**Background**
A builder of machine axes supplies a large car maker and renegotiates its prices every year. It needs an AC servo motor that drives gearboxes, pulleys and pinions on horizontal axes. The motor is mid-priced: cost matters, but a stopped line costs more. We are an electric-motor maker and expect to build 20,000 a year.

**Goals**
- Give 1.5 kW at 2000 rpm: 7.16 N m continuously, 21.6 N m at peak, and up to 3000 rpm.
- Carry 980 N radially at the shaft tip or 490 N axially, one at a time. Bearings should last 20,000 hours at 2000 rpm under the radial load.
- Report absolute angle in 16,384 counts a turn, and keep count of turns on the drive's battery.
- Let a service shop change the shaft seal or the angle sensor without disturbing the winding.

**Constraints**
- Supply: three-phase, 200 V class, from a separate drive. No holding torque is needed with the power off.
- Machine face: 130 mm square flange, 110 h7 pilot 3 mm high, four M8 socket screws on a 145 mm circle, driven from the motor's side.
- Shaft: 24 h6, standing out 55 mm with 50 mm usable, an 8 x 7 x 36 key and an M8 thread in the end.
- Existing cables need MIL-DTL-5015 receptacles: shell 22 with eight contacts for power, shell 20 with 17 for signals. Both point the same way, square to the shaft.
- At most 190 mm behind the mounting face, 125 mm from the axis to the receptacle faces, and 10 kg.
- IP65, air up to 40 °C, gearbox oil against the shaft end.
- Tooling must pay for itself on this size alone. Skilled fitters are few: only the angle sensor may be adjusted by hand.

# The design

**What the shaft load asks of the bearings**

The front bearing's centre lies 15.5 mm behind the mounting face and the rear one's 117 mm behind it. With 980 N at the tip, the front bearing carries 980 × 172 / 101.5 = 1,660 N and the rear one 680 N.

An ordinary 6206 of about 19.5 kN would last (19,500 / 1,660)³ / 0.12 = 13,500 hours at 2000 rpm, which misses the target. A high-capacity 6206 of 23.3 kN gives 23,000 hours in the same space. The rear 6204 gives about 55,000.

The C45 shaft's nominal bending stress is highest where its 24 mm end meets the larger seal diameter: 980 N × 50 mm on a 24 mm section is 36 N/mm² before the notch effect. Peak torque adds 8 N/mm² of shear. Even tripled by the notches, the two together stay under 120 N/mm², against about 200 that C45 bears in lasting rotation.

**Torque inside a 130 mm square**

The stator stack is 122 mm across and 75 mm long, with a 79 mm bore. I choose twelve teeth with a coil on each, and eight poles. A winding that spans a full pole would reach 37 mm round the slots' middle circle, against 25 mm for one tooth, and its ends would cross and build up. Tooth coils save copper and length.

Each coil has 21 turns of two 1.0 mm wires, and four coils in series make a phase. At an estimated 1.12 mWb a turn, torque is 1.5 × 4 × 84 × 0.00112 × √2 = 0.80 N m per ampere. That means 9 A rated and 27 A peak. The copper carries 9 / 1.57 = 5.7 A/mm². At 3000 rpm the winding generates about 145 V between lines, and peak current there needs about 180 V of the drive's 200.

The magnets sit on two sintered cores in two rows 7.5° apart. Twelve slots and eight poles cog every 15°, so the rows oppose each other. At 3000 rpm a 25.7 g magnet pulls outward with about 90 N. Glue holds it, and an aramid band backs the glue. The air gap over the band is 0.7 mm.

**A body that sheds heat and passes the screws**

A cast can, cored from one end, would need a core 109 mm deep. Even 1° of draft adds 1.9 mm a side, nearly half of a 4 mm wall. An extruded 6063 housing has no draft, and its cooling grooves, bolt channels and corner hollows come free along the whole length. In the hollows the housing stays 7.4 mm from each M8 axis, and a 13 mm socket head needs 6.5 mm. The rear bracket's edge stands a little proud and leaves only 6.4 mm, so the screws go in from the open side of the corner.

The housing is shrunk on the stack with 0.15 mm of interference. At 90 °C aluminium has outgrown steel by about 0.10 mm, so 0.05 mm still grips, with about 400 N m at nominal size against 21.6. Bore and laminations have no tolerances yet; together these must take less than that 0.05 mm. A set screw only clocks the stack.

Four M5 tie bolts clamp the housing between die-cast ends. Holding 21.6 N m by a friction of 0.15 at a 62 mm radius takes about 2,300 N in all, or 580 N a bolt, which is little for class 10.9, whose M5 has a proof load of 11,800 N. The two spigots have 0.03 mm of play and line up the bearings without shims.

**Where thrust goes**

The front bearing locates the shaft between a collar and a circlip. Inward thrust runs through the circlip and the bearing to a lip in the flange. Outward thrust runs to the front cover. The bearing stands 0.2 mm proud of its seat, so the cover clamps its outer ring. This matters because the aluminium seat loses all of its 0.03 mm press when hot, and there is no room for a steel liner inside the cover screws.

The screws get only 2 N m, because the cover bears on the ring and stays clear of the flange; full torque would bend it. That still gives about 2,000 N each against 490 N. The rear bearing floats in a steel liner under a 90 N wave washer, so the shaft can grow.

**An angle signal that ignores shaft play**

One count is 1.3 minutes of arc. A code disc fixed to the motor shaft would follow the rear bearing's play: 0.015 mm at an 18 mm track radius is 2.9 minutes, over two counts. The encoder therefore has its own preloaded pair of bearings. An Oldham coupling drives it, with jaws that grip their dogs by 0.06 mm, so there is no backlash when new: tolerances and heat leave 0.004 mm at worst. Wear of the jaws is to be tested. The disc's track is centred to 0.003 mm, or 0.6 minutes. The grating and the board are set by hand here too. A small magnet in the spindle's end works the turn counter on the board, which the drive's battery keeps alive. The counter and the board's data driver are not drawn yet. The board must get both; their room on it and the counter's draw on the battery have to be worked out. A dowel lets the encoder seat one way only.

**Getting the cables out**

The power receptacle's solder cups reach 10 mm below its flange, but the housing wall above the stator is 4 mm thick. A die-cast pedestal 22.2 mm high makes the room and holds a loop of slack for soldering. Three 2 mm² phase leads rise through a rubber bush. The earth lead ends on its own screw under the pedestal. Bare metal feet and collars carry the earth path past the gaskets and stop them at 0.8 mm thick. Six signal wires run once round the encoder, so the plug can be pulled with the cover off.

**What 20,000 a year pays for**

- Flange, front cover, rear bracket, pedestal, encoder base and encoder cover are A380 die castings, machined only where they fit, seal or take screws.
- Three million laminations a year need a stamping die.
- The 480,000 tooth insulators are moulded in PBT-GF30.
- Shaft, liner and encoder spindle are turned.
- Bearings, seal, O-rings, magnets, optics and receptacles are bought.

**Building and servicing it**

1. Stack, insulate, wind and varnish the stator. Drop the housing over it at 150 °C.
2. Build the rotor, letting the cores cool before the magnets are glued. Press on the flange with its bearing, then fit circlip and seal cover.
3. Guide the rotor in, fit the rear bracket and draw up the tie bolts.
4. Fit pedestal and power receptacle, then the calibrated encoder and its cover.

The seal comes out with the front cover, once the output key and three screws are out; the key's corners would cut the lip. The encoder comes off from behind after its cover. A new one needs its zero stored again.

**Check against the brief**

- Power, torque and speed: met by calculation, with the winding near 95 °C of its 155; torque constant and continuous heating to be tested.
- 980 N radial: met, by the shaft's fatigue sum above. Bearing life: met for fatigue, 23,000 hours against 20,000 at 2000 rpm (15,300 at a constant 3000 rpm); grease life to be tested.
- 490 N axial: met both ways; inward it presses the circlip groove's 64 mm² edge with only 8 N/mm².
- 16,384 counts: not met yet; the sensor chip's 14 bits give them, but without the data driver they don't reach the drive; accuracy to be tested. Turn count: open until its circuit is designed.
- Service access: met.
- 200 V supply: met by calculation at full mains; the peak torque left at 3000 rpm on low mains has to be worked out.
- Flange, pilot, shaft and receptacles: met, 130 mm square with four 9 mm holes on 145 mm; 110 h7, 3 mm high; 24 h6, 50 of 55 mm usable, with key and M8 thread; shells 22 and 20, both upward.
- Length behind the face: met, 170 mm of 190. Receptacle height: met, 110.4 mm for power and 79 mm for signals, of 125. Mass: met, 9 kg of 10.
- IP65 and oil: every joint has a gasket or O-ring, the pedestal screws' through holes rely on thread sealant, and the seal's lip faces the oil; to be tested.
- Air at 40 °C: to be tested. I expect the frame at 80 to 90 °C when bolted to a machine. That burns a hand, so the motor must carry a hot-surface warning, and its manual must call for a vented guard wherever people can touch it. The model has neither the warning nor the guard yet. A guard may hold heat in, so the heating test has to be run with one on.
- Hand adjustment: missed in one place; besides the encoder, each rotor is balanced with weights in its rings, which the model lacks so far. An automatic balancing machine must measure the rotor and set the weights; its price belongs in the tooling sum.
- Price and tooling payback: not costed; before release, tool prices must be set against the saving on 20,000 motors a year.

Three weak spots remain. The cover screws rely on thread locker at their low torque; the hot flange outgrows the bearing's width by 0.01 mm, and the clamp then left must be calculated. The hot housing keeps only a third of its shrink. The shaft turns freely without power, so this motor must not hold a hanging load.

design.py (build123d, millimetres) builds the pieces and their assembly, and ends with product, the parts list, where each made piece names the folder of its shop programs. Its other words: bodies: what moves as one, the first standing still; joins: how the copies of a body hold; joints: a tree, each at 0 in the pose drawn; flexible: thin and springy; cables: drawn only; order: each copy with the way it comes from, and how far; show: about six seconds of the product at work; stands: false if it is held, hung or bolted down; mounted: what a wall, door or bench holds; in_place: wound, tied or threaded where it sits; carries: the load of its use; yearly: how many are made in a year; spec: the ratings, loads, sizes and flows of such a product; drives: what moves each axis; tools: tool points with their payload; tolerances: datums, sizes and fits that matter, by piece. Part 1 of 3:

FILE: design.py
"""AC servo motor, 1.5 kW, 2000 rpm, 130 mm flange, with absolute encoder.

Round pieces have their axis along z, which points to the motor's rear, and y up.
A size that ends in _AT is a station: the distance behind the mounting face.
"""
from functools import cache
from math import acos, asin, copysign, cos, degrees, hypot, radians, sin, sqrt, tan

from build123d import *


# ---------------------------------------------------------------- shop practice
STOCK = 0.5  # left on cast faces that are machined
GATE_STOCK = 0.8  # left on the face that carries the gate
DRAFT, CORE_DRAFT = 2, 3  # degrees, outside and inside
CAST_R, LEAST_CAST_R = 1.5, 0.6
LEAD, EDGE = 0.5, 0.3  # lead-in chamfer, broken edge
SLIP = 0.08  # play of a spigot, taken off the male part
REGISTER_PLAY = 0.03  # of the two spigots in the housing, which line up the bearings
PLAY = 0.1  # of a small part in its pocket
REAM_STOCK = 0.2  # on diameter
PITCH = {2.5: 0.45, 3: 0.5, 4: 0.7, 5: 0.8, 8: 1.25}
CLEAR = {2.5: 2.7, 3: 3.4, 4: 4.5, 5: 5.5}
CORD, GLAND_DEPTH, GLAND_W = 1.5, 1.15, 2  # O-rings, squeezed 23 %
GASKET_T, GASKET_GAP = 1, 0.8  # flat gaskets, free and squeezed

# ---------------------------------------------------------------- front flange (130 mm servo flange: pilot 110 h7, 4 x M8 on 145)
SIZE, CORNER_D, CORNER_R = 130, 165, 3
FLANGE_T, RIM_DRAFT = 12, 3
PILOT_D, PILOT_H = 110, 3
MOUNT_PCD, MOUNT_D = 145, 9
TIE_PCD, TIE_ANGLE, TIE_M = 134, 30, 5
TIE_L, TIE_THREAD = 130, 22
LAND_INSET = 0.3  # the land's crowned sides lie so far inside the rim
SPIGOT_L, FRONT_SPIGOT_D, SPIGOT_WALL = 4.5, 120, 4
GLAND_FROM = 1.25  # from a spigot's shoulder to its groove
WEB_T, RIBS, RIB_T, RIB_TOP = 4, 9, 3, 17
FLANGE_ROOM_D, FLANGE_ROOM_AT = 115, 2.5  # the hollow back
POCKETS_FROM_D, POCKET_FLOOR, BOLT_BOSS_D, TIE_BOSS_D, TIE_WEB = 121.5, 4, 13.5, 10, 6  # the corners are cored from behind, round their bosses
SIDE_POCKET_WALL, SIDE_POCKET_FROM, CORNER_POCKET_WALL = 3.2, 15, 5
FREE_CORE, TIE_CORES, LUG_CORE = (5.5, 13), ((3.7, 11), (3.7, 4.5)), (3.6, 9)  # cored in bosses and lugs: diameter, depth
BOSS_D, LUG_D, LUG_AT, LIP_D, LIP_T = 69, 10, 22, 55, 2.5  # bearing boss, its tapped lugs, and the lip behind the bearing
SEAT_PRESS = 0.03  # the bearing's seat is N7, since the aluminium grows by as much when hot
CLAMP_GAP = 0.2  # the bearing stands so far proud of its seat: the cover clamps even the narrowest ring (0.12 under)

# ---------------------------------------------------------------- front cover and seal
COVER_D, COVER_PLAY = 89.5, 0.15
COVER_PCD, COVER_ANGLE, COVER_M = 70, 90, 5
COVER_SCREW_L, COVER_THREAD = 14, (11.2, 12.5)  # tapped and drilled depth
COUNTERBORE_D, COUNTERBORE_DEPTH = 15.5, 7.5
COVER_POCKET = (59, 78, 7)  # inner and outer diameter, depth
COVER_BOSS_D, COVER_LIP_D, COVER_RELIEF = 21, 40, 1.5
COVER_RING_D, COVER_CORD, COVER_GLAND_D, COVER_GLAND = 83, 2, 83.6, 1.4  # a face seal, squeezed 20 to 26 %, clear of the recess's wall
SEAL_D, SEAL_OD, SEAL_W, SEAL_SUNK = 30, 47, 7, 0.2

# ---------------------------------------------------------------- housing
HOUSING_AT, HOUSING_L = 16, 109
HOLLOW, HOLLOW_R, EAR_R, CROWN = 42.5, 12, 2.5, 1.5
GROOVE_W, GROOVE_DEPTH, GROOVE_R = 3, 2, 0.4
TOP_GROOVES, SIDE_GROOVES = (24.8, 30.8, 36.8), (20.5, 26.5)
EXTRUDED_BORE, CHANNEL_D = 118.5, 6
BORE_RELIEF_D, BORE_RELIEF_W = 123, 1  # at the stator's shoulder
WINDOW_AT, WINDOW_L, WINDOW_W = 116, 17, 6  # for the phase leads
LOCK_AT, LOCK_M, LOCK_L = 101, 4, 6  # set screw that clocks the stator
EARTH_X, EARTH_AT, EARTH_ANGLE, EARTH_M, EARTH_L = -11.5, 103.5, -80, 4, 6  # its seat is masked from the paint
SPOT_D, SPOT_DEPTH = 4, 0.2  # bare seats for the pedestal's feet, masked likewise
PLATE_AT, PLATE_L, PLATE_H, PLATE_T = 68, 36, 26, 0.2

# ---------------------------------------------------------------- stator: 12 teeth
STATOR_D, STATOR_BORE, STACK_AT, STACK_L, SHEET_T = 122, 79, 30, 75, 0.5
STATOR_SHRINK = 0.15  # the housing goes on at 150 C; with the frame at 90 C it has outgrown the stack by 0.1 and still holds 400 N m
TEETH, TOOTH_W, SLOT_MOUTH = 12, 11, 3
YOKE_U, SHOE_ROOT_U, SHOE_EDGE_U = 53.5, 42, 40.5  # along a tooth's middle line
SLOT_R, NOTCH_D, NOTCH_DEPTH = 0.4, 7, 1.6
PAPER_T, PAPER_R, CUFF = 0.25, 0.3, 2.5  # slot liner; its cuff is the creepage path at each end of the stack
WEDGE_W, WEDGE_T = 6, 1  # slot wedge, whose web parts the phases
SADDLE_R, CHEEK_T, CHEEK_H, CHEEK_W = 1.2, 1.4, (7.5, 9.5), 20  # tooth insulator; inner and outer cheek
PEG_U, PEG_D, PEG_L = 54, 2, 3  # in the tooth's root, where little flux runs
COIL_PLAY, END_TURN = 0.05, 5.7  # on both sides of the slot liner, filled by the varnish; the end turns' greatest build
NEEDLE_WAY = 2.4  # left between neighbouring coils for the winding needle

# ---------------------------------------------------------------- rotor: 8 poles in two rows
POLES, ROW_OFFSET = 8, 7.5
CORE_D, CORE_BORE, CORE_RIB_W, CORE_RIB_H = 68, 36, 1.6, 1
MAGNET_H, MAGNET_EDGE, MAGNET_PLAY, BAND_T = 4.5, 1.5, 0.1, 0.3
RING_D, RING_T, RING_HOLES, RING_HOLE_D, RING_PCD = 76, 3, 12, 4, 56  # balance rings
CORE_FIT, RING_FIT = 0.02, 0.06  # interference: light in the keyed, sintered cores (55 MPa of hoop stress), more in the brass rings
CORE_KEY = (10, 8, 70, 5)  # DIN 6885 A: width, height, length, depth in the shaft
CORE_KEYWAY_TOP, CORE_KEYWAY_R = 3.3, 1  # DIN 6885 depth in the hub; the key's chamfer clears the radius

# ---------------------------------------------------------------- shaft and bearings
SHAFT_D, SHAFT_OUT, SHAFT_USABLE, TIP_CHAMFER, ROOT_R = 24, 55, 50, 0.7, 0.8
KEY, KEY_FROM_TIP, KEY_M, KEY_ANGLE = (8, 7, 36, 4), 5, 5, 21  # DIN 6885 A with a jacking thread
KEY_PRESS = 0.04  # the keyways are P9
TIP_M, TIP_THREAD, TIP_DRILLED, TIP_SINK = 8, 20, 25, 9.5
FRONT_BEARING, FRONT_BEARING_AT = (30, 62, 16), 7.5  # 6206, locating
REAR_BEARING, REAR_BEARING_AT = (20, 47, 14), 110  # 6204, floating
BEARING_PRESS = 0.01  # the journals are k5
CLIP_T, CLIP_GROOVE_D, CLIP_GROOVE_W = 1.5, 28.6, 1.6  # DIN 471
COLLAR_D, REAR_SHOULDER_D, STUB_D, CENTRE_D = 39, 26, 9, 4
STUB_FLAT = 3.7  # from the axis to the flat that drives a coupling hub
RELIEF_W, RELIEF_DEPTH = 1.5, 0.25  # at ground shoulders
WAVE, WAVE_FREE = (46.6, 39.2, 0.6, 2.2), 3.94  # outside, inside, sheet, working height; free height

# ---------------------------------------------------------------- rear bracket
BRACKET_T, BRACKET_WALL = 5.5, 3.5
BRACKET_PROUD, BRACKET_DRAFT = (0.45, 0.8), 10  # its edge stands out of the housing's sides and hollows, and falls away to the rear
SLEEVE_D, SLEEVE_PLAY, REAR_BOSS_D, REAR_BOSS_H = 53, 0.03, 60, 14
SLEEVE_PRESS = 0.07  # the liner stays tight when the hot bracket outgrows it
BRACKET_HOLE, DISH_D, DISH_DEPTH = 28, 57, 1
RIM_D, RIM_BORE, RIM_H = 82, 75, 4.5  # outside the encoder cover's spigot, inside the encoder's register
PAD_D, REAR_RIB_H = 9, 3

# ---------------------------------------------------------------- encoder
HUB_D, HUB_T, HUB_NECK_D, HUB_NECK_L = 19, 4, 13, 1.5  # Oldham coupling; the rear bearing comes off over it
DOG_W, DOG_H, DOG_LEAD = 5, 3.6, 0.8
SLIDER_T, SLIDER_BORE, SLIDER_PLAY, SLIDER_STOP_W = 4, 5.5, 0.4, 2.6
JAW_T, JAW_REACH, JAW_PAD_L = 1.5, 9.2, 1
DOG_GRIP = 0.06  # each dog bends its two jaws apart by so much, with 13 N; 70 K of heat take 0.006 of it
DOG_PLACE = 0.0125  # plus or minus, on each flank and pad
SMALL_BEARING, BOND_PLAY = (10, 19, 5), 0.02  # a pair of 6800, back to back
SMALL_WAVE, SMALL_WAVE_FREE, SHIM_D = (18.6, 15.3, 0.25, 1), 1.9, 13  # between their outer rings, and between their inner ones
BASE_D, BASE_WALL, FOOT_T, FOOT_PLAY = 58.5, 2.5, 3.5, 0.04
DECK_T, BASE_HUB_D, BASE_LIP_D, BASE_LIP_T = 2.5, 25, 17, 1
FOOT_PCD, FOOT_ANGLE, FOOT_M, FOOT_SCREW_L = 66, 90, 3, 10
FOOT_DOWEL, FOOT_DOWEL_ANGLE, FOOT_DOWEL_OUT = (3, 10), 270, 4  # the encoder seats one way only, so that its stored zero holds
POST_PCD, POST_ANGLE, POST_D, POST_M, POST_SCREW_L = 51, 30, 6, 2.5, 6
BOARD_DOWEL, BOARD_DOWEL_ANGLE, BOARD_DOWEL_PLAY = (2, 6), 60, 0.05  # two locate the board and its optics
SPINDLE_NECK_L, TABLE_D, TABLE_T, NOSE_L = 1, 22, 2, 2
DISC_D, DISC_BORE, DISC_T, TRACK_R, OPTICS_ANGLE = 42, 10, 1, 18, 210
DISC_PLAY, GRATING_GAP = 0.1, 0.3  # room on the nose to centre the track; from disc to grating
TURN_MAGNET = (6, 2.5)
LENS_D, LENS_EDGE, LENS_BULGE, LENS_FOCUS = 6, 1.5, 0.96, 8.4  # condenser, f 10; the focus from its flat face
LED_D, LED_RIM_D, LED_DIE, LIGHT_WAY_D, PIER_W = 3, 3.8, 2, 5, 9
LED_WIRE_R, LED_WIRE_ANGLE, LED_WIRE_HOLE, LED_PAD_PITCH = 24, 180, 3, 3.6
SENSOR, GRATING = (5, 5, 1.2), (4, 4, 0.5)
BOARD_D, BOARD_T = 59, 1.6
SOCKET, SOCKET_Y, SOCKET_PITCH, WAYS = (10.8, 4.2, 4.3), 22, 1.25, 6  # JST GH, side entry
BACKUP, BACKUP_XY = (13.5, 6.5), (14, -10)  # coin capacitor

# ---------------------------------------------------------------- encoder cover
CAP_D, CAP_L, CAP_WALL, CAP_R, CAP_DRAFT = 88, 39.5, 2.5, 6, 4.5  # round part
CAP_PCD, CAP_ANGLE, CAP_M, CAP_SCREW_L, CAP_EAR_W, CAP_EAR_T = 108, 45, 4, 12, 11, 5.5
TOWER_W, TOWER_L, TOWER_TOP, TOWER_R, TOWER_DRAFT = 41.5, 39, 56.8, 1.5, 1.5

# ---------------------------------------------------------------- pedestal and receptacles (MIL-DTL-5015 box mount, shells 22 and 20)
POWER_AT, SIGNAL_AT = 101.5, 150.5
POWER = dict(thread=34.9, mouth=30.6, flange=41, holes=31.8, rear=30, pin=2.4, sunk=2.8, key=0)  # 1 3/8-18 UNEF
SIGNAL = dict(thread=31.75, mouth=27.4, flange=38, holes=29.4, rear=27, pin=1.6, sunk=5, key=270)  # 1 1/4-18 UNEF
SHELL_H, SHELL_FLANGE_T, SHELL_PITCH, SHELL_RIDGES, SHELL_DEPTH = 18.4, 3.2, 25.4 / 18, 11, 15
SHELL_REAR, CUP_L, CUP_WALL, SHELL_HOLE, SHELL_M = 6, 4, 0.6, 3.2, 3
CONTACT_GRIP = 0.04  # of an insert on its pins, and of the board's socket on its plug
POWER_PIN_R, SIGNAL_PIN_R = 8.3, (9, 4.3)
POWER_SCREW_L, SIGNAL_SCREW_L = 35, 10
PEDESTAL_H, PEDESTAL_W, PEDESTAL_REAR, PEDESTAL_DRAFT = 22.2, 41.6, 22, 1
PEDESTAL_FRONT, PEDESTAL_BOW, PEDESTAL_R = (31.5, 30.3, 27.5), 2.2, 2.5  # front at foot, waist and top
PEDESTAL_WALL, PEDESTAL_ROOF, COLUMN_D = 2.5, 3.5, 7
# Four bare feet and four bare collars stop both gaskets' squeeze: the screws clamp shell, pedestal and housing metal to metal, which earths them.
STOP_X, STOP_Y, STOP_D, STOP_COLLAR_D = 16.2, 8.8, 2.6, 6
GASKET_WEB = 3.1
BUSH_RIM, BUSH_RIM_T, BUSH_L, BUSH_SQUEEZE, BUSH_BARB, BARB_L = 1, 1.5, 6, 0.2, 0.5, 1.2
LEAD_D, LEAD_PITCH, LINK_D, WIRE_D = 2.2, 4.5, 2, 0.9  # 2 mm2 ETFE phase leads, coil links, encoder wires

# ---------------------------------------------------------------- washers (bore, outside, thickness) and screw heads (diameter, height)
SPRING_WASHER = {3: (3.1, 6.2, 0.8), 4: (4.1, 7, 1.2), 5: (5.1, 8.8, 1.6)}
PLAIN_WASHER = {3: (3.2, 7, 0.5), 5: (5.3, 10, 1)}
SEAL_WASHER, TOOTHED_WASHER = (5.1, 15, 1), (3.2, 6, 0.4)
CAP_HEAD, PAN_HEAD = {4: (7, 4, 3), 5: (8.5, 5, 4)}, {2.5: (5, 2.1), 3: (5.6, 2.4), 4: (8, 3.1)}
TIP_SHARE = 0.76  # a screw's tip, as a part of its diameter
TERMINAL = dict(hole=4.3, palm=8, thick=0.8, reach=12, tube=3.9, bore=2.3, barrel=5)  # DIN 46234 4-2.5

# ---------------------------------------------------------------- worked out
HALF = SIZE / 2
COVER_T = PILOT_H + FRONT_BEARING_AT
RECESS_AT = FRONT_BEARING_AT + CLAMP_GAP
COLLAR_AT = FRONT_BEARING_AT + FRONT_BEARING[2]
BOSS_TOP = COLLAR_AT + LIP_T
SPIGOT_TOP = HOUSING_AT + SPIGOT_L
STACK_END = STACK_AT + STACK_L
SHEETS = round(STACK_L / SHEET_T)
ROW_L = STACK_L / 2
BRACKET_AT = HOUSING_AT + HOUSING_L
ENCODER_AT = BRACKET_AT + BRACKET_T
WAVE_AT = REAR_BEARING_AT + REAR_BEARING[2]
SLEEVE_FLOOR = WAVE_AT + WAVE[3] - BRACKET_AT
STUB_AT = WAVE_AT + LEAD
HUB_L = HUB_T + HUB_NECK_L
SHAFT_END = STUB_AT + HUB_L
SPINDLE_AT = SHAFT_END + SLIDER_T + 2 * SLIDER_PLAY
SMALL_BEARING_AT = SPINDLE_AT + HUB_L
SEAT_Z = SMALL_BEARING_AT - ENCODER_AT
BEARING_SPAN = SMALL_BEARING[2] + SMALL_WAVE[3]
SEAT_TOP = SEAT_Z + BEARING_SPAN + SMALL_BEARING[2]
DECK_Z = SEAT_Z - BASE_LIP_T
JOURNAL_END = HUB_L + BEARING_SPAN + SMALL_BEARING[2]
TABLE_TOP = JOURNAL_END + SPINDLE_NECK_L + TABLE_T
SPINDLE_L = TABLE_TOP + NOSE_L
BOARD_AT = SPINDLE_AT + TABLE_TOP + DISC_T + GRATING_GAP + GRATING[2] + SENSOR[2]
BASE_H = BOARD_AT - ENCODER_AT
PIER_TOP = SEAT_TOP + STOCK
LENS_Z = PIER_TOP - LENS_EDGE
LED_RIM_Z = LENS_Z - LENS_FOCUS - LED_DIE
KEY_AT = -SHAFT_OUT + KEY_FROM_TIP + KEY[2] / 2
CORE_KEY_AT = STACK_AT + ROW_L
SIGNAL_Z = SIGNAL_AT - ENCODER_AT
PEDESTAL_FOOT = SIZE + GASKET_GAP
POWER_SEAT = PEDESTAL_FOOT + PEDESTAL_H + GASKET_GAP
SIGNAL_SEAT = HALF + TOWER_TOP + GASKET_GAP
SLOT_ANGLE = 180 / TEETH
TOOTH_ANGLES = [SLOT_ANGLE * (2 * k + 1) for k in range(TEETH)]
SLOT_ANGLES = [angle - SLOT_ANGLE for angle in TOOTH_ANGLES]
FAR = CORNER_D + 10  # a diameter clear of every piece
BELOW, ABOVE = (Align.CENTER, Align.CENTER, Align.MAX), (Align.CENTER, Align.CENTER, Align.MIN)


def slope(angle):
    return tan(radians(angle))


def polar(radius, angle):
    return radius * cos(radians(angle)), radius * sin(radians(angle))


def turned_by(point, angle):
    (x, y), (c, s) = point[:2], polar(1, angle)
    return (x * c - y * s, x * s + y * c, *point[2:])


def bolt_circle(pcd, count, start):
    return [polar(pcd / 2, start + 360 / count * k) for k in range(count)]


def square(pitch):
    return [(x * pitch / 2, y * pitch / 2) for x, y in ((-1, -1), (1, -1), (1, 1), (-1, 1))]


def outline(corners, plane=Plane.XY):
    """A sketch through corners (x, y) or (x, y, radius)."""
    with BuildSketch(plane) as sketch:
        with BuildLine():
            Polyline(*[corner[:2] for corner in corners], close=True)
        make_face()
        for x, y, radius in (corner for corner in corners if len(corner) == 3):
            fillet(sketch.vertices().sort_by_distance((x, y, 0))[0], radius)
    return sketch.sketch


def section(corners):
    """Half the section of a round piece, through (diameter, z) or (diameter, z, radius)."""
    return outline([(corner[0] / 2, *corner[1:]) for corner in corners], Plane.XZ)


def cut_away(path, z):
    """The section of what a lathe tool takes off along path, out to the plane z."""
    return section([*path, *[(end[0], z) for end in (path[-1], path[0]) if end[1] != z]])


def discs(diameter, places, z):
    with BuildSketch(Plane.XY.offset(z)) as sketch:
        with Locations(*places):
            Circle(diameter / 2)
    return sketch.sketch


def spokes(inner, outer, thick, count, start, z):
    with BuildSketch(Plane.XY.offset(z)) as sketch:
        with PolarLocations((inner + outer) / 4, count, start):
            Rectangle((outer - inner) / 2, thick)
    return sketch.sketch


def gland(spigot, z):
    """An O-ring groove in a spigot, from z toward +z."""
    floor = spigot - 2 * GLAND_DEPTH
    return section([(floor, z), (spigot + 1, z), (spigot + 1, z + GLAND_W), (floor, z + GLAND_W)])


def blind_hole(size, core, depth, drilled, sink=None):
    """A blind hole below z = 0: countersink, finished size, drilled run-out and point."""
    sink = sink or size + 2 * EDGE
    with BuildPart() as hole:
        revolve(section([(0, 0), (sink, 0), (size, (size - sink) / 2), (size, -depth), (core, -depth), (core, -drilled), (0, -drilled - core / 2 * slope(20))]), Axis.Z)
    return hole.part


def blind_thread(size, *depths):
    return blind_hole(size, size - PITCH[size], *depths)


def dowel_hole(size, *depths):
    return blind_hole(size, size - REAM_STOCK, *depths)


def core_pin(size, depth):
    """A die's drafted pin, from z = 0 toward +z."""
    with BuildPart() as pin:
        revolve(section([(0, 0), (size, 0), (size - 2 * depth * slope(CORE_DRAFT), depth, 1), (0, depth)]), Axis.Z)
    return pin.part


def inside_corners(part, where=lambda radius, z: True):
    """A casting's sharp concave edges; where picks among them by the radius and height of their middles."""
    meeting = {}
    for face in part.faces():
        for edge in face.edges():
            meeting.setdefault(edge, []).append(face)
    corners = []
    for edge, faces in meeting.items():
        middle = edge.position_at(0.5)
        if len(faces) == 2 and where(hypot(middle.X, middle.Y), middle.Z):
            first, second = (face.normal_at(middle) for face in faces)
            if first.get_angle(second) > 25 and part.solid().is_inside(middle + (first - second).normalized() * SLIP):
                corners.append(edge)
    return corners


def body_outline(inset=0.0, z=0.0, narrower=0.0, fuller=0.0):
    """The housing's outline without its grooves: flat top and bottom, crowned sides, four corner hollows."""
    half, hollow = HALF - inset, HOLLOW - inset + fuller
    with BuildSketch(Plane.XY.offset(z)) as sketch:
        with BuildLine():
            for way in (1, -1):
                side = way * (half - narrower - CROWN)
                ThreePointArc((side, -hollow), (way * (half - narrower), 0), (side, hollow))
                Polyline((side, way * hollow), (way * hollow, way * hollow), (way * hollow, way * half), (-way * hollow, way * half), (-way * hollow, way * hollow), (-side, way * hollow))
        make_face()
        fillet([v for v in sketch.vertices() if abs(abs(v.X) - abs(v.Y)) < 1], HOLLOW_R + inset)
        fillet([v for v in sketch.vertices() if hypot(v.X, v.Y) > hypot(half - CROWN, hollow) - 1], EAR_R)
    return sketch.sketch


TIE_PLACES = bolt_circle(TIE_PCD, 4, TIE_ANGLE)
FREE_PLACES = bolt_circle(TIE_PCD, 4, 90 - TIE_ANGLE)
MOUNT_PLACES = bolt_circle(MOUNT_PCD, 4, 45)
COVER_PLACES = bolt_circle(COVER_PCD, 3, COVER_ANGLE)
FOOT_PLACES = bolt_circle(FOOT_PCD, 3, FOOT_ANGLE)
POST_PLACES = bolt_circle(POST_PCD, 3, POST_ANGLE)
FOOT_DOWEL_XY, BOARD_DOWEL_PLACES = polar(FOOT_PCD / 2, FOOT_DOWEL_ANGLE), bolt_circle(POST_PCD, 2, BOARD_DOWEL_ANGLE)
CAP_PLACES = bolt_circle(CAP_PCD, 4, CAP_ANGLE)
POWER_PLACES, SIGNAL_PLACES = square(POWER["holes"]), square(SIGNAL["holes"])
STOP_PLACES = [(x * STOP_X, y * STOP_Y) for x, y in square(2)]
PEG_PLACES = bolt_circle(2 * PEG_U, TEETH, SLOT_ANGLE)
NOTCH_PLACES = [polar(STATOR_D / 2 - NOTCH_DEPTH + NOTCH_D / 2, 90 + way * SLOT_ANGLE) for way in (1, -1)]  # behind two teeth, where the yoke is deepest: for lock and pedestal screws
LED_XY, LED_WIRE_XY = polar(TRACK_R, OPTICS_ANGLE), polar(LED_WIRE_R, LED_WIRE_ANGLE)

# ================================================================ front flange: origin on the mounting face
FLANGE_FACE = [(FAR, 0), (PILOT_D, 0), (PILOT_D, -PILOT_H + EDGE), (PILOT_D - 2 * EDGE, -PILOT_H), (COVER_D - 4, -PILOT_H)]
SEAT_D = FRONT_BEARING[1] - SEAT_PRESS
FLANGE_RECESS = [(COVER_D + 2 * EDGE, -PILOT_H), (COVER_D, -PILOT_H + EDGE), (COVER_D, RECESS_AT), (SEAT_D + 2 * LEAD, RECESS_AT), (SEAT_D, RECESS_AT + LEAD), (SEAT_D, COLLAR_AT), (LIP_D - 4, COLLAR_AT)]
FLANGE_SPIGOT = [(FAR, HOUSING_AT), (FRONT_SPIGOT_D - REGISTER_PLAY, HOUSING_AT), (FRONT_SPIGOT_D - REGISTER_PLAY, SPIGOT_TOP - LEAD), (FRONT_SPIGOT_D - REGISTER_PLAY - 2 * LEAD, SPIGOT_TOP), (FLANGE_ROOM_D - 2, SPIGOT_TOP)]
FLANGE_BOSS = [(BOSS_D + 2, BOSS_TOP), (LIP_D + 2 * EDGE, BOSS_TOP), (LIP_D, BOSS_TOP - EDGE), (LIP_D, COLLAR_AT - 1.5), (LIP_D - 4, COLLAR_AT - 1.5)]
TIE_SINK = TIE_M + EDGE


def flange_pockets(z):
    """Below z: one pocket behind each mounting hole's boss, and two in each side, beside the tie bolts' bosses."""
    tie, corner = TIE_PLACES[0][1], SIZE - 2 * CORNER_POCKET_WALL
    with BuildPart() as pockets:
        with BuildSketch(Plane.XY.offset(z)) as sketch:
            Rectangle(corner, corner)
            with PolarLocations(0, 2, angular_range=180):
                Rectangle(SIZE - 2 * SIDE_POCKET_WALL, 2 * tie)
                Rectangle(SIZE, 2 * SIDE_POCKET_FROM, mode=Mode.SUBTRACT)
            Circle(MOUNT_PCD / 2 + 3, mode=Mode.INTERSECT)
            Circle(POCKETS_FROM_D / 2, mode=Mode.SUBTRACT)
            with Locations(*MOUNT_PLACES):
                Circle(BOLT_BOSS_D / 2, mode=Mode.SUBTRACT)
            for start in (TIE_ANGLE, 90 - TIE_ANGLE):
                with PolarLocations(TIE_PCD / 2, 4, start):
                    Circle(TIE_BOSS_D / 2, mode=Mode.SUBTRACT)
                    Rectangle(TIE_BOSS_D, TIE_WEB, align=(Align.MAX, Align.CENTER), mode=Mode.SUBTRACT)
            fillet(sketch.vertices(), CAST_R)
        extrude(amount=POCKET_FLOOR - z, taper=CORE_DRAFT)
        fillet(pockets.edges().group_by(Axis.Z)[0], LEAST_CAST_R)
    return pockets.part


@cache
def flange_casting():
    face, nose, land, top, crown = -GATE_STOCK, -PILOT_H - STOCK, HOUSING_AT + STOCK, SPIGOT_TOP + STOCK, BOSS_TOP + STOCK
    floor, step = RECESS_AT + WEB_T - STOCK, COVER_D + 2 * (WEB_T - STOCK)
    recess, bore, lip = COVER_D - 2 * EDGE, SEAT_D - 2 * EDGE, LIP_D - 2 * STOCK
    with BuildPart() as casting:
        with BuildSketch(Plane.XY.offset(face)) as rim:
            Rectangle(SIZE, SIZE)
            Circle(CORNER_D / 2, mode=Mode.INTERSECT)
            fillet(rim.vertices(), CORNER_R)
        extrude(amount=FLANGE_T - face, taper=RIM_DRAFT)
        extrude(body_outline((FLANGE_T - face) * slope(RIM_DRAFT), FLANGE_T, LAND_INSET), land - FLANGE_T, taper=RIM_DRAFT)
        extrude(discs(PILOT_D + 2 * STOCK + EDGE, [(0, 0)], face), nose - face, taper=CORE_DRAFT)
        extrude(discs(FRONT_SPIGOT_D + 2 * STOCK + EDGE, [(0, 0)], land), top - land, taper=DRAFT)
        # the hollow back, stepped round the cover's recess, with the bearing's boss and nine ribs; every third carries a lug
        revolve(section([(0, top), (0, floor), (step, floor, CAST_R), (step + 1, FLANGE_ROOM_AT, CAST_R), (FLANGE_ROOM_D - 1.5, FLANGE_ROOM_AT, CAST_R), (FLANGE_ROOM_D, top)]), Axis.Z, mode=Mode.SUBTRACT)
        extrude(discs(BOSS_D + 1, [(0, 0)], floor), crown - floor, taper=DRAFT)
        extrude(spokes(BOSS_D - 4, FLANGE_ROOM_D + 3, RIB_T + 1, RIBS, COVER_ANGLE, FLANGE_ROOM_AT - 1), RIB_TOP - FLANGE_ROOM_AT + 1, taper=DRAFT)
        extrude(discs(LUG_D + 1, COVER_PLACES, floor), LUG_AT - floor, taper=CORE_DRAFT)
        # cored recess and bearing bore
        revolve(section([(0, nose), (recess, nose), (recess - 1.1, RECESS_AT - STOCK, 1), (bore, RECESS_AT - STOCK), (bore - 1.3, COLLAR_AT - STOCK, 1), (lip, COLLAR_AT - STOCK), (lip - EDGE, crown), (0, crown)]), Axis.Z, mode=Mode.SUBTRACT)
        fillet(inside_corners(casting.part, lambda radius, z: radius < FLANGE_ROOM_D / 2 + 1 or z > HOUSING_AT), 1)
        # cores in the heavy corners, bosses and lugs
        add(flange_pockets(land + 1), mode=Mode.SUBTRACT)
        for (size, depth), places, z, way in ((FREE_CORE, FREE_PLACES, land, -1), (TIE_CORES[0], TIE_PLACES, land, -1), (TIE_CORES[1], TIE_PLACES, face, 1), (LUG_CORE, COVER_PLACES, RECESS_AT - STOCK, 1)):
            with Locations(*[Location((x, y, z), (90 - 90 * way, 0, 0)) for x, y in places]):
                add(core_pin(size, depth), mode=Mode.SUBTRACT)
        extrude(discs(MOUNT_D - 2 * EDGE, MOUNT_PLACES, FLANGE_T), face - FLANGE_T, taper=CORE_DRAFT, mode=Mode.SUBTRACT)
    return casting.part


@cache
def make_front_flange():
    with BuildPart() as flange:
        add(flange_casting())
        for path in (FLANGE_FACE, FLANGE_RECESS):
            revolve(cut_away(path, -FLANGE_T), Axis.Z, mode=Mode.SUBTRACT)
        for path in (FLANGE_SPIGOT, FLANGE_BOSS):
            revolve(cut_away(path, 2 * HOUSING_AT), Axis.Z, mode=Mode.SUBTRACT)
        revolve(gland(FRONT_SPIGOT_D, HOUSING_AT + GLAND_FROM), Axis.Z, mode=Mode.SUBTRACT)
        with Locations(*MOUNT_PLACES):
            Hole(MOUNT_D / 2)
        with Locations(*[Location((x, y, RECESS_AT), (180, 0, 0)) for x, y in COVER_PLACES]):
            add(blind_thread(COVER_M, *COVER_THREAD), mode=Mode.SUBTRACT)
        with Locations(*[Location((x, y, 0), (180, 0, 0)) for x, y in TIE_PLACES]):
            CounterSinkHole(TIE_M / 2, TIE_SINK / 2, counter_sink_angle=90)
    return flange.part


# ================================================================ front cover: origin on its back, which bears on the bearing's outer ring
COVER_RIM_D, COVER_NOSE_D = COVER_D - COVER_PLAY, COVER_D - LEAD  # the pilot, and its lead-in
COVER_FACE = [(COVER_D + 4, -COVER_T / 3), (COVER_RIM_D, -COVER_T / 3), (COVER_RIM_D, -COVER_T + EDGE), (COVER_RIM_D - 2 * EDGE, -COVER_T), (COVER_LIP_D, -COVER_T)]
SEAL_FLOOR = -COVER_T + SEAL_SUNK + SEAL_W
COVER_BORE = [(SEAL_OD + 2 * EDGE, -COVER_T), (SEAL_OD, -COVER_T + 2 * EDGE), (SEAL_OD, SEAL_FLOOR), (COVER_LIP_D, SEAL_FLOOR), (COVER_LIP_D, 1), (COVER_LIP_D - 4, 1)]
COVER_BACK = [(COVER_D + 4, -COVER_T / 2), (COVER_RIM_D + LEAD, -COVER_T / 2), (COVER_NOSE_D, -COVER_GLAND - 1.8), (COVER_NOSE_D, -COVER_GLAND), (COVER_GLAND_D, -COVER_GLAND), (COVER_GLAND_D, -EDGE),
              (COVER_GLAND_D - 2 * EDGE, 0), (LIP_D - 4, 0)]


@cache
def cover_casting():
    face, (inner, outer, depth) = -COVER_T - GATE_STOCK, COVER_POCKET
    blank, bore, lip = COVER_D + 2 * STOCK, SEAL_OD - 2 * STOCK, COVER_LIP_D - 2 * STOCK
    with BuildPart() as casting:
        revolve(section([(blank + 0.8, face), (blank, STOCK), (LIP_D + EDGE, STOCK), (LIP_D, -COVER_RELIEF), (lip - EDGE, -COVER_RELIEF), (lip, SEAL_FLOOR - STOCK), (bore - 0.8, SEAL_FLOOR - STOCK, 1), (bore, face)]), Axis.Z)
        with BuildSketch(Plane.XY.offset(STOCK)) as pockets:
            Circle(outer / 2)
            Circle(inner / 2, mode=Mode.SUBTRACT)
            with Locations(*COVER_PLACES):
                Circle(COVER_BOSS_D / 2, mode=Mode.SUBTRACT)
            fillet(pockets.vertices().filter_by(lambda v: min(hypot(v.X - x, v.Y - y) for x, y in COVER_PLACES) < COVER_BOSS_D / 2 + 1), CAST_R)
        extrude(amount=-depth - STOCK, taper=CORE_DRAFT, mode=Mode.SUBTRACT)
        extrude(discs(COUNTERBORE_D - STOCK, COVER_PLACES, face), COUNTERBORE_DEPTH + GATE_STOCK - STOCK, taper=CORE_DRAFT, mode=Mode.SUBTRACT)
        fillet(inside_corners(casting.part), 1)
    return casting.part


@cache
def make_front_cover():
    with BuildPart() as cover:
        add(cover_casting())
        for path in (COVER_FACE, COVER_BORE):
            revolve(cut_away(path, -2 * COVER_T), Axis.Z, mode=Mode.SUBTRACT)
        revolve(cut_away(COVER_BACK, COVER_T), Axis.Z, mode=Mode.SUBTRACT)
        with Locations(*[Location((x, y, -COVER_T), (180, 0, 0)) for x, y in COVER_PLACES]):
            CounterBoreHole(CLEAR[COVER_M] / 2, COUNTERBORE_D / 2, COUNTERBORE_DEPTH)
    return cover.part


# ================================================================ housing: origin on its front end
SHOULDER_Z = STACK_AT - HOUSING_AT
HOUSING_BORE = [(STATOR_D + 2 * LEAD, HOUSING_L), (STATOR_D, HOUSING_L - 3 * LEAD), (STATOR_D, SHOULDER_Z), (FRONT_SPIGOT_D, SHOULDER_Z), (FRONT_SPIGOT_D, -1), (EXTRUDED_BORE - 1, -1)]
HOUSING_MOUTH = [(FRONT_SPIGOT_D + 2 * LEAD, 0), (FRONT_SPIGOT_D, 2 * LEAD), (EXTRUDED_BORE, 2 * LEAD)]
PEDESTAL_THREADS = [(x, POWER_AT - HOUSING_AT + z) for x, z in POWER_PLACES]
PEDESTAL_SEATS = [(x, POWER_AT - HOUSING_AT + z) for x, z in STOP_PLACES]
LOCK_THREAD, EARTH_THREAD = (NOTCH_PLACES[0][0], LOCK_AT - HOUSING_AT), (-EARTH_X, EARTH_AT - HOUSING_AT)


def side_at(height):
    """How far the crowned side stands from the middle at that height."""
    radius = (HOLLOW**2 + CROWN**2) / (2 * CROWN)
    return HALF - radius + sqrt(radius**2 - height**2)


@cache
def housing_profile():
    with BuildSketch() as profile:
        add(body_outline())
        with Locations(*[(a * x, b * HALF) for x in TOP_GROOVES for a in (1, -1) for b in (1, -1)]):
            RectangleRounded(GROOVE_W, 2 * GROOVE_DEPTH, GROOVE_R, mode=Mode.SUBTRACT)
        with Locations(*[(a * side_at(y), b * y) for y in SIDE_GROOVES for a in (1, -1) for b in (1, -1)]):
            RectangleRounded(2 * GROOVE_DEPTH, GROOVE_W, GROOVE_R, mode=Mode.SUBTRACT)
        lips = [v for v in profile.vertices() if abs(v.Y) > HALF - 0.01 and abs(v.X) < HOLLOW - EAR_R - 1 or abs(v.Y) < HOLLOW - EAR_R - 1 and abs(v.X) > side_at(v.Y) - 0.01]
        fillet(lips, GROOVE_R)
        Circle(EXTRUDED_BORE / 2, mode=Mode.SUBTRACT)
        with Locations(*TIE_PLACES, *FREE_PLACES):
            Circle(CHANNEL_D / 2, mode=Mode.SUBTRACT)
    return profile.sketch


@cache
def make_housing():
    wall = 2 * (HALF - STATOR_D / 2) + 2  # deeper than the top wall is thick
    with BuildPart() as housing:
        extrude(housing_profile(), HOUSING_L)
        revolve(cut_away(HOUSING_BORE, HOUSING_L), Axis.Z, mode=Mode.SUBTRACT)
        revolve(cut_away(HOUSING_MOUTH, 0), Axis.Z, mode=Mode.SUBTRACT)
        extrude(discs(BORE_RELIEF_D, [(0, 0)], SHOULDER_Z), BORE_RELIEF_W, mode=Mode.SUBTRACT)
        with BuildSketch(Plane.XZ.offset(-HALF)):
            with Locations((0, WINDOW_AT - HOUSING_AT)):
                SlotOverall(WINDOW_L, WINDOW_W)
            with Locations(*PEDESTAL_THREADS):
                Circle(SHELL_M / 2)
            with Locations(LOCK_THREAD):
                Circle(LOCK_M / 2)
            with Locations(EARTH_THREAD):
                Circle(EARTH_M / 2)
        extrude(amount=wall, mode=Mode.SUBTRACT)
        with BuildSketch(Plane.XZ.offset(-HALF)):
            with Locations(*PEDESTAL_SEATS):
                Circle(SPOT_D / 2)
        extrude(amount=SPOT_DEPTH, mode=Mode.SUBTRACT)
    return housing.part


# ================================================================ stator; a tooth's own coordinates: u outward along it, v across
def beside_slot(u, gap):
    """v of the line that runs gap / 2 beside a slot's middle."""
    return u * slope(SLOT_ANGLE) - gap / 2 / cos(radians(SLOT_ANGLE))


def slot_corners(angle, play=0.0):
    """The slot whose middle lies at angle, open into the bore; or a line that runs play inside its walls."""
    inside, edge, side, yoke = STATOR_BORE / 2 - 3, SHOE_EDGE_U + play, TOOTH_W / 2 + play, YOKE_U - play
    flank = [(inside, beside_slot(inside, SLOT_MOUTH)), (edge, beside_slot(edge, SLOT_MOUTH)), (SHOE_ROOT_U + play, side, SLOT_R), (yoke, side, SLOT_R)]
    first = [turned_by(corner, angle - SLOT_ANGLE) for corner in flank]
    second = [turned_by((u, -v, *radius), angle + SLOT_ANGLE) for u, v, *radius in flank]
    return [*first, polar(yoke / cos(radians(SLOT_ANGLE)), angle), *second[::-1]]


LAMINATION_D = STATOR_D + STATOR_SHRINK


@cache
def make_lamination():
    with BuildPart() as lamination:
        with BuildSketch():
            Circle(LAMINATION_D / 2)
            Circle(STATOR_BORE / 2, mode=Mode.SUBTRACT)
            with PolarLocations(0, TEETH):
                add(outline(slot_corners(0)), mode=Mode.SUBTRACT)
            with Locations(*NOTCH_PLACES):
                Circle(NOTCH_D / 2, mode=Mode.SUBTRACT)
            with Locations(*PEG_PLACES):
                Circle(PEG_D / 2, mode=Mode.SUBTRACT)
        extrude(amount=SHEET_T)
    return lamination.part


PAPER_PATH = [corner[:2] for corner in slot_corners(0, COIL_PLAY)[1:-1]]  # along the slot's wall, from one edge of its mouth to the other
PAPER_L, SADDLE_T = STACK_L + 2 * CUFF, CUFF + SADDLE_R
COIL_IN, COIL_FROM, COIL_TO = TOOTH_W / 2 + PAPER_T + 2 * COIL_PLAY, SHOE_ROOT_U + PAPER_T + 3 * COIL_PLAY, YOKE_U - PAPER_T - 2 * COIL_PLAY


@cache
def make_slot_liner():
    """Origin on the axis, at the liner's front end; the slot's middle lies along x."""
    with BuildPart() as liner:
        with BuildSketch():
            with BuildLine():
                FilletPolyline(*PAPER_PATH, radius=PAPER_R + PAPER_T)
                offset(amount=PAPER_T, side=Side.LEFT)
            make_face()
        extrude(amount=PAPER_L)
    return liner.part


def wedge_corners():
    """A tee: its bar lies on the liner's two lips and shuts the slot, its web stands between the two coils."""
    (edge, mouth), (root, flank) = PAPER_PATH[-1], PAPER_PATH[-2]
    rise = (root - edge) / (flank - mouth)
    low = edge + PAPER_T * hypot(1, rise)
    half = [(low, mouth), (low + rise * (WEDGE_W / 2 - mouth), WEDGE_W / 2), (low + WEDGE_T + PLAY, WEDGE_W / 2), (low + WEDGE_T + PLAY, WEDGE_T / 2), (PAPER_PATH[3][0] - PAPER_T - EDGE, WEDGE_T / 2)]
    return [*[(x, -y) for x, y in half], *half[::-1]]


@cache
def make_slot_wedge():
    with BuildPart() as wedge:
        extrude(outline(wedge_corners()), PAPER_L)
    return wedge.part


@cache
def make_tooth_insulator():
    """Origin on the axis, on the stack's end face. It caps the tooth between the liners' cuffs, and its peg enters the stack."""
    flank, back, root, edge = TOOTH_W / 2 - COIL_PLAY, YOKE_U + COIL_PLAY, SHOE_ROOT_U - COIL_PLAY, SHOE_EDGE_U - COIL_PLAY
    tip = beside_slot(edge, SLOT_MOUTH) - PLAY
    inner = [(root - CHEEK_T, flank - EDGE), (edge - CHEEK_T + PLAY, tip - LEAD), (edge, tip), (root, flank)]
    outer = [(back, CHEEK_W / 2), (back + CHEEK_T, CHEEK_W / 2)]
    with BuildPart() as insulator:
        for half, high in zip((inner, outer), CHEEK_H):
            extrude(outline([*[(u, -v) for u, v in half], *half[::-1]]), high, dir=(0, 0, 1), taper=1)
        with BuildSketch(Plane.YZ.offset(root - LEAD)) as saddle:
            Trapezoid(2 * flank - PLAY, SADDLE_T, 89, align=(Align.CENTER, Align.MIN))
            fillet(saddle.vertices().group_by(Axis.Y)[-1], SADDLE_R)
        extrude(amount=back - root + 2 * LEAD)
        with BuildSketch():
            with Locations((root, 0)):
                RectangleRounded(PEG_U - PEG_D / 2 - EDGE - root, 2 * (flank - CHEEK_T), 1, align=(Align.MIN, Align.CENTER))
        extrude(amount=SADDLE_T - CHEEK_T, taper=1, mode=Mode.SUBTRACT)
        extrude(discs(PEG_D - PLAY, [(PEG_U, 0)], 0), -PEG_L, taper=DRAFT)
    return insulator.part


def coil_build(u):
    """How thick the winding lies at u: in the slot, and on the tooth's ends."""
    first = beside_slot(COIL_FROM, NEEDLE_WAY) - COIL_IN
    return beside_slot(u, NEEDLE_WAY) - COIL_IN, first + (END_TURN - first) * (u - COIL_FROM) / (COIL_TO - COIL_FROM)


@cache
def make_coil():
    """Origin on the axis, in the middle of the stack; its turns are drawn as one body"""
    wide, long = 2 * COIL_IN, STACK_L + 2 * SADDLE_T
    with BuildPart() as coil:
        for u in (COIL_FROM, COIL_TO):
            side, end = coil_build(u)
            with BuildSketch(Plane.YZ.offset(u)):
                RectangleRounded(wide + 2 * side, long + 2 * end, SADDLE_R + end)
        loft(ruled=True)
        with BuildSketch(Plane.YZ):
            RectangleRounded(wide, long, SADDLE_R)
        extrude(amount=STATOR_D, mode=Mode.SUBTRACT)
    return coil.part


# ================================================================ rotor; the shaft's origin lies in the mounting face, its keyways face +y
SHOULDER_AT = SHAFT_USABLE - SHAFT_OUT
RING_AT = STACK_AT - RING_T
SEAT_END = STACK_END + RING_T
CENTRE_DEPTH = CENTRE_D / 2 / slope(30)


def shaft_front(stock=0.0):
    """From the tip to the collar; stock is left on the diameters that are ground."""
    out, seat = SHAFT_D + 2 * stock, FRONT_BEARING[0] + BEARING_PRESS + 2 * stock
    return [(SHAFT_D - 2 * TIP_CHAMFER, -SHAFT_OUT), (out, -SHAFT_OUT + TIP_CHAMFER + stock), (out, SHOULDER_AT, ROOT_R), (SEAL_D - 3 * LEAD, SHOULDER_AT), (seat, SHOULDER_AT + 1.5 + 2 * stock),
            (seat, COLLAR_AT), (COLLAR_D - 4 * LEAD, COLLAR_AT), (COLLAR_D, COLLAR_AT + 2 * LEAD)]


def shaft_rear(stock=0.0):
    """From the rear end to the collar."""
    stub, seat, core = STUB_D - SLIP, REAR_BEARING[0] + BEARING_PRESS + 2 * stock, CORE_BORE + CORE_FIT + 2 * stock
    return [(stub - 2 * LEAD, SHAFT_END), (stub, SHAFT_END - LEAD), (stub, STUB_AT), (REAR_BEARING[0] - 2 * LEAD, STUB_AT), (seat, STUB_AT - LEAD - stock), (seat, REAR_BEARING_AT),
            (REAR_SHOULDER_D, REAR_BEARING_AT), (REAR_SHOULDER_D, SEAT_END), (CORE_BORE - LEAD, SEAT_END), (core, SEAT_END - 2 * LEAD - 4 * stock), (core, RING_AT), (COLLAR_D, RING_AT)]


# floor diameter, station, width
SHAFT_GROOVES = {"circlip": (CLIP_GROOVE_D, FRONT_BEARING_AT - CLIP_GROOVE_W, CLIP_GROOVE_W), "front": (FRONT_BEARING[0] - 2 * RELIEF_DEPTH, COLLAR_AT - RELIEF_W, RELIEF_W),
                 "core": (CORE_BORE - 2 * RELIEF_DEPTH, RING_AT, RELIEF_W), "rear": (REAR_BEARING[0] - 2 * RELIEF_DEPTH, REAR_BEARING_AT, RELIEF_W), "stub": (STUB_D - 2 * RELIEF_DEPTH, STUB_AT, RELIEF_W)}
KEYWAYS = [(KEY, KEY_AT, SHAFT_D), (CORE_KEY, CORE_KEY_AT, CORE_BORE)]


def stub_flat(z):
    """What is milled off a stub, on its +y side."""
    with BuildSketch(Plane.XY.offset(z)) as sketch:
        with Locations((0, STUB_FLAT - SLIP / 2)):
            Rectangle(2 * STUB_D, STUB_D, align=(Align.CENTER, Align.MIN))
    return sketch.sketch


@cache
def make_shaft():
    with BuildPart() as shaft:
        revolve(section([(0, -SHAFT_OUT), *shaft_front(), *shaft_rear()[::-1], (CENTRE_D, SHAFT_END), (0, SHAFT_END - CENTRE_DEPTH)]), Axis.Z)
        for floor, z, wide in SHAFT_GROOVES.values():
            revolve(section([(floor, z), (FAR, z), (FAR, z + wide), (floor, z + wide)]), Axis.Z, mode=Mode.SUBTRACT)
        for (wide, _, long, deep), z, seat in KEYWAYS:
            with BuildSketch(Plane.XZ.offset(deep - seat / 2)):
                with Locations((0, z)):
                    SlotOverall(long, wide - KEY_PRESS, rotation=90)
            extrude(amount=-2 * deep, mode=Mode.SUBTRACT)
        extrude(stub_flat(STUB_AT), HUB_L, mode=Mode.SUBTRACT)
        with Locations(Location((0, 0, -SHAFT_OUT), (180, 0, 0))):
            add(blind_thread(TIP_M, TIP_THREAD, TIP_DRILLED, TIP_SINK), mode=Mode.SUBTRACT)
    return shaft.part

def parallel_key(wide, high, long):
    with BuildPart() as key:
        with BuildSketch():
            SlotOverall(long, wide)
        extrude(amount=high)
        chamfer(key.edges().group_by(Axis.Z)[0] + key.edges().group_by(Axis.Z)[-1], LEAD)
    return key.part


@cache
def make_output_key():
    with BuildPart() as key:
        add(parallel_key(*KEY[:3]))
        with Locations((0, 0, KEY[1])):
            CounterSinkHole(KEY_M / 2, KEY_M / 2 + LEAD, counter_sink_angle=90)
    return key.part


@cache
def make_core_key():
    return parallel_key(*CORE_KEY[:3])


POLE_ANGLES = [90 + ROW_OFFSET / 2 + 360 / POLES * k for k in range(POLES)]  # half the offset from the keyway: the second core goes on end for end
CORE_LEAD = [(CORE_BORE + 2 * LEAD, 0), (CORE_BORE, LEAD)]
RING_BORE = CORE_BORE + CORE_FIT - RING_FIT


def core_outline():
    with BuildSketch() as sketch:
        Circle(CORE_D / 2)
        with PolarLocations(CORE_D / 2, POLES, POLE_ANGLES[0] + 180 / POLES):
            RectangleRounded(2 * CORE_RIB_H, CORE_RIB_W, EDGE)
    return sketch.sketch


def core_hole(bore):
    with BuildSketch() as sketch:
        Circle(bore / 2)
        RectangleRounded(CORE_KEY[0] + PLAY, CORE_BORE / 2 + CORE_KEYWAY_TOP, CORE_KEYWAY_R, align=(Align.CENTER, Align.MIN))
    return sketch.sketch


@cache
def make_rotor_core():
    with BuildPart() as core:
        extrude(core_outline(), ROW_L)
        extrude(core_hole(CORE_BORE), ROW_L, mode=Mode.SUBTRACT)
        revolve(section([(0, 0), *CORE_LEAD, *[(d, ROW_L - z) for d, z in CORE_LEAD[::-1]], (0, ROW_L)]), Axis.Z, mode=Mode.SUBTRACT)
    return core.part


@cache
def make_magnet():
    """Origin on the rotor's axis; the pole faces +x."""
    seat = CORE_D / 2
    span = 180 / POLES - degrees(asin((CORE_RIB_W / 2 + MAGNET_PLAY) / seat))
    with BuildPart() as magnet:
        with BuildSketch():
            with BuildLine():
                ThreePointArc(polar(seat, -span), (seat, 0), polar(seat, span))
                ThreePointArc(polar(seat + MAGNET_EDGE, -span), (seat + MAGNET_H, 0), polar(seat + MAGNET_EDGE, span))
                for way in (1, -1):
                    Line(polar(seat, way * span), polar(seat + MAGNET_EDGE, way * span))
            make_face()
        extrude(amount=ROW_L - 2 * MAGNET_PLAY)
    return magnet.part


def ring(bore, outside, thick):
    with BuildPart() as part:
        Cylinder(outside / 2, thick, align=ABOVE)
        Hole(bore / 2)
    return part.part


@cache
def make_magnet_band():
    return ring(CORE_D + 2 * MAGNET_H, CORE_D + 2 * (MAGNET_H + BAND_T), STACK_L)


@cache
def make_balance_ring():
    with BuildPart() as part:
        revolve(section([(RING_D, 0), (RING_D, RING_T), (RING_BORE, RING_T), (RING_BORE, EDGE), (RING_BORE + 2 * EDGE, 0)]), Axis.Z)
        with PolarLocations(RING_PCD / 2, RING_HOLES):
            Hole(RING_HOLE_D / 2)
    return part.part


# ================================================================ rear bracket: origin on the face that meets the housing
BRACKET_FACE = [(FAR, 0), (STATOR_D - REGISTER_PLAY, 0), (STATOR_D - REGISTER_PLAY, -SPIGOT_L + LEAD), (STATOR_D - REGISTER_PLAY - 2 * LEAD, -SPIGOT_L), (STATOR_D - 2 * SPIGOT_WALL - 2, -SPIGOT_L)]
BRACKET_BOSS = [(REAR_BOSS_D + 2, -REAR_BOSS_H), (SLEEVE_D - 4, -REAR_BOSS_H)]
BRACKET_BORE = [(SLEEVE_D + 2 * LEAD, -REAR_BOSS_H), (SLEEVE_D, -REAR_BOSS_H + LEAD), (SLEEVE_D, SLEEVE_FLOOR), (BRACKET_HOLE - 2, SLEEVE_FLOOR)]
RIM_TOP = BRACKET_T + RIM_H
BRACKET_BACK = [(FAR, BRACKET_T), (RIM_D - SLIP, BRACKET_T), (RIM_D - SLIP, RIM_TOP - LEAD), (RIM_D - SLIP - 2 * LEAD, RIM_TOP), (RIM_BORE - 4, RIM_TOP)]
BRACKET_REGISTER = [(RIM_BORE + 2 * LEAD, RIM_TOP), (RIM_BORE, RIM_TOP - LEAD), (RIM_BORE, BRACKET_T), (DISH_D - 4, BRACKET_T)]
CAP_THREAD, FOOT_THREAD, FOOT_DOWEL_HOLE = (6.5, 7.6), (6.6, 8.2), (7, 7.8)  # tapped or reamed, and drilled depth


@cache
def bracket_casting():
    face, back, floor = -GATE_STOCK, BRACKET_T + STOCK, BRACKET_T - BRACKET_WALL
    spigot, room, end, nose = STATOR_D + 2 * STOCK, STATOR_D - 2 * SPIGOT_WALL, -SPIGOT_L - STOCK, -REAR_BOSS_H - STOCK
    with BuildPart() as casting:
        extrude(body_outline(0, face, -BRACKET_PROUD[0], BRACKET_PROUD[1]), back - face, taper=BRACKET_DRAFT)
        extrude(discs(spigot + EDGE, [(0, 0)], face), end - face, taper=DRAFT)
        extrude(discs(RIM_D + 2 * STOCK + EDGE, [(0, 0)], back), RIM_H, taper=DRAFT)
        revolve(section([(0, end), (room, end), (room - 0.8, floor, CAST_R), (0, floor)]), Axis.Z, mode=Mode.SUBTRACT)
        revolve(section([(0, nose), (REAR_BOSS_D, nose), (REAR_BOSS_D + 1.2, floor, CAST_R), (REAR_BOSS_D + 6, floor), (REAR_BOSS_D + 6, floor + 1), (0, floor + 1)]), Axis.Z)
        extrude(spokes(REAR_BOSS_D - 4, room + 4, RIB_T + EDGE, 4, CAP_ANGLE, floor + 1), -floor - 1 - REAR_RIB_H, taper=DRAFT)
        for places, size in ((CAP_PLACES, PAD_D), ([*FOOT_PLACES, FOOT_DOWEL_XY], PAD_D - 1)):
            extrude(discs(size + 0.8, places, floor + 1), -floor - 1 - SPIGOT_L + 0.1, taper=CORE_DRAFT)
        bore, rim, dish = SLEEVE_D - 2 * STOCK, RIM_BORE - 2 * STOCK, BRACKET_T - DISH_DEPTH
        revolve(section([(0, nose), (bore, nose), (bore - 1.2, SLEEVE_FLOOR - STOCK, 1), (BRACKET_HOLE + 0.4, SLEEVE_FLOOR - STOCK), (BRACKET_HOLE, dish), (DISH_D - EDGE, dish),
                         (DISH_D, back), (rim - LEAD, back, 1), (rim, RIM_TOP + STOCK), (0, RIM_TOP + STOCK)]), Axis.Z, mode=Mode.SUBTRACT)
        fillet(inside_corners(casting.part), LEAST_CAST_R)
    return casting.part


@cache
def make_rear_bracket():
    with BuildPart() as bracket:
        add(bracket_casting())
        for path in (BRACKET_FACE, BRACKET_BOSS, BRACKET_BORE):
            revolve(cut_away(path, -2 * REAR_BOSS_H), Axis.Z, mode=Mode.SUBTRACT)
        for path in (BRACKET_BACK, BRACKET_REGISTER):
            revolve(cut_away(path, 2 * RIM_TOP), Axis.Z, mode=Mode.SUBTRACT)
        revolve(gland(STATOR_D, -GLAND_FROM - GLAND_W), Axis.Z, mode=Mode.SUBTRACT)
        revolve(gland(RIM_D, BRACKET_T + GLAND_FROM), Axis.Z, mode=Mode.SUBTRACT)
        with Locations(*TIE_PLACES):
            Hole(CLEAR[TIE_M] / 2)
        for places, size, depths in ((CAP_PLACES, CAP_M, CAP_THREAD), (FOOT_PLACES, FOOT_M, FOOT_THREAD)):
            with Locations(*[(x, y, BRACKET_T) for x, y in places]):
                add(blind_thread(size, *depths), mode=Mode.SUBTRACT)
        with Locations((*FOOT_DOWEL_XY, BRACKET_T)):
            add(dowel_hole(FOOT_DOWEL[0], *FOOT_DOWEL_HOLE), mode=Mode.SUBTRACT)
    return bracket.part


SLEEVE_L = REAR_BOSS_H + SLEEVE_FLOOR
SLEEVE_OUTSIDE = [(SLEEVE_D + SLEEVE_PRESS - 2 * EDGE, 0), (SLEEVE_D + SLEEVE_PRESS, EDGE), (SLEEVE_D + SLEEVE_PRESS, SLEEVE_L - 2 * LEAD), (SLEEVE_D - 2 * LEAD, SLEEVE_L)]
SLEEVE_INSIDE = [(REAR_BEARING[1] + SLEEVE_PLAY + 2 * LEAD, 0), (REAR_BEARING[1] + SLEEVE_PLAY, LEAD), (REAR_BEARING[1] + SLEEVE_PLAY, SLEEVE_L)]


@cache
def make_bearing_liner():  # pressed into the bracket, not cast in
    with BuildPart() as liner:
        revolve(section([*SLEEVE_OUTSIDE, *SLEEVE_INSIDE[::-1]]), Axis.Z)
    return liner.part


# ================================================================ encoder
def hub_bore():
    with BuildSketch() as sketch:
        Circle(STUB_D / 2)
        split(bisect_by=Plane.XZ.offset(-STUB_FLAT))
    return sketch.sketch


@cache
def make_coupling_hub():
    """Origin on the neck's end; the dogs lie along x, the bore's flat toward +y."""
    mouth = STUB_D / 2 + EDGE
    with BuildPart() as hub:
        Cylinder(HUB_NECK_D / 2, HUB_NECK_L, align=ABOVE)
        extrude(discs(HUB_D, [(0, 0)], HUB_NECK_L), HUB_T)
        with BuildSketch(Plane.XY.offset(HUB_L)):
            Circle(HUB_D / 2)
            Rectangle(2 * HUB_D, DOG_W, mode=Mode.INTERSECT)
            Circle(HUB_NECK_D / 2, mode=Mode.SUBTRACT)
        extrude(amount=DOG_H)
        chamfer(hub.edges().group_by(Axis.Z)[-1].filter_by(GeomType.LINE), DOG_LEAD)
        extrude(hub_bore(), HUB_L, mode=Mode.SUBTRACT)
        Cone(mouth, 0, mouth, align=ABOVE, mode=Mode.SUBTRACT)
    return hub.part


JAW_IN = DOG_W / 2 + LEAD


def slider_blank(slot):
    """Origin in its middle. A pair of springy jaws reaches round each dog and grips it with two chamfered pads; the stop between them keeps the disc near the axis."""
    outer, face, pad = JAW_IN + JAW_T, SLIDER_T / 2, JAW_IN - slot / 2
    with BuildPart() as slider:
        with BuildSketch() as cross:
            Rectangle(2 * outer, 2 * outer)
            with PolarLocations(outer - JAW_T / 2, 4):
                Rectangle(JAW_T, 2 * JAW_REACH)
            with PolarLocations(0, 2, angular_range=180):
                RectangleRounded(HUB_NECK_D - 2 * SLIDER_PLAY, SLIDER_STOP_W, 1)
            fillet(cross.vertices().filter_by(lambda v: abs(max(abs(v.X), abs(v.Y)) - outer) < 0.01), LEAD)
            Circle(SLIDER_BORE / 2, mode=Mode.SUBTRACT)
        extrude(amount=face, both=True)
        for angle in range(0, 360, 90):
            for way in (1, -1):
                profile = [(way * JAW_IN, -face), (way * JAW_IN, face), (way * slot / 2, face - pad), (way * slot / 2, pad - face)]
                tip = Plane((*polar(JAW_REACH, angle), 0), x_dir=(*polar(1, angle + 90), 0), z_dir=(*polar(1, angle), 0))
                extrude(outline(profile, tip), JAW_PAD_L, dir=-tip.z_dir)
    return slider.part


@cache
def make_coupling_disc():
    return slider_blank(DOG_W - DOG_GRIP)
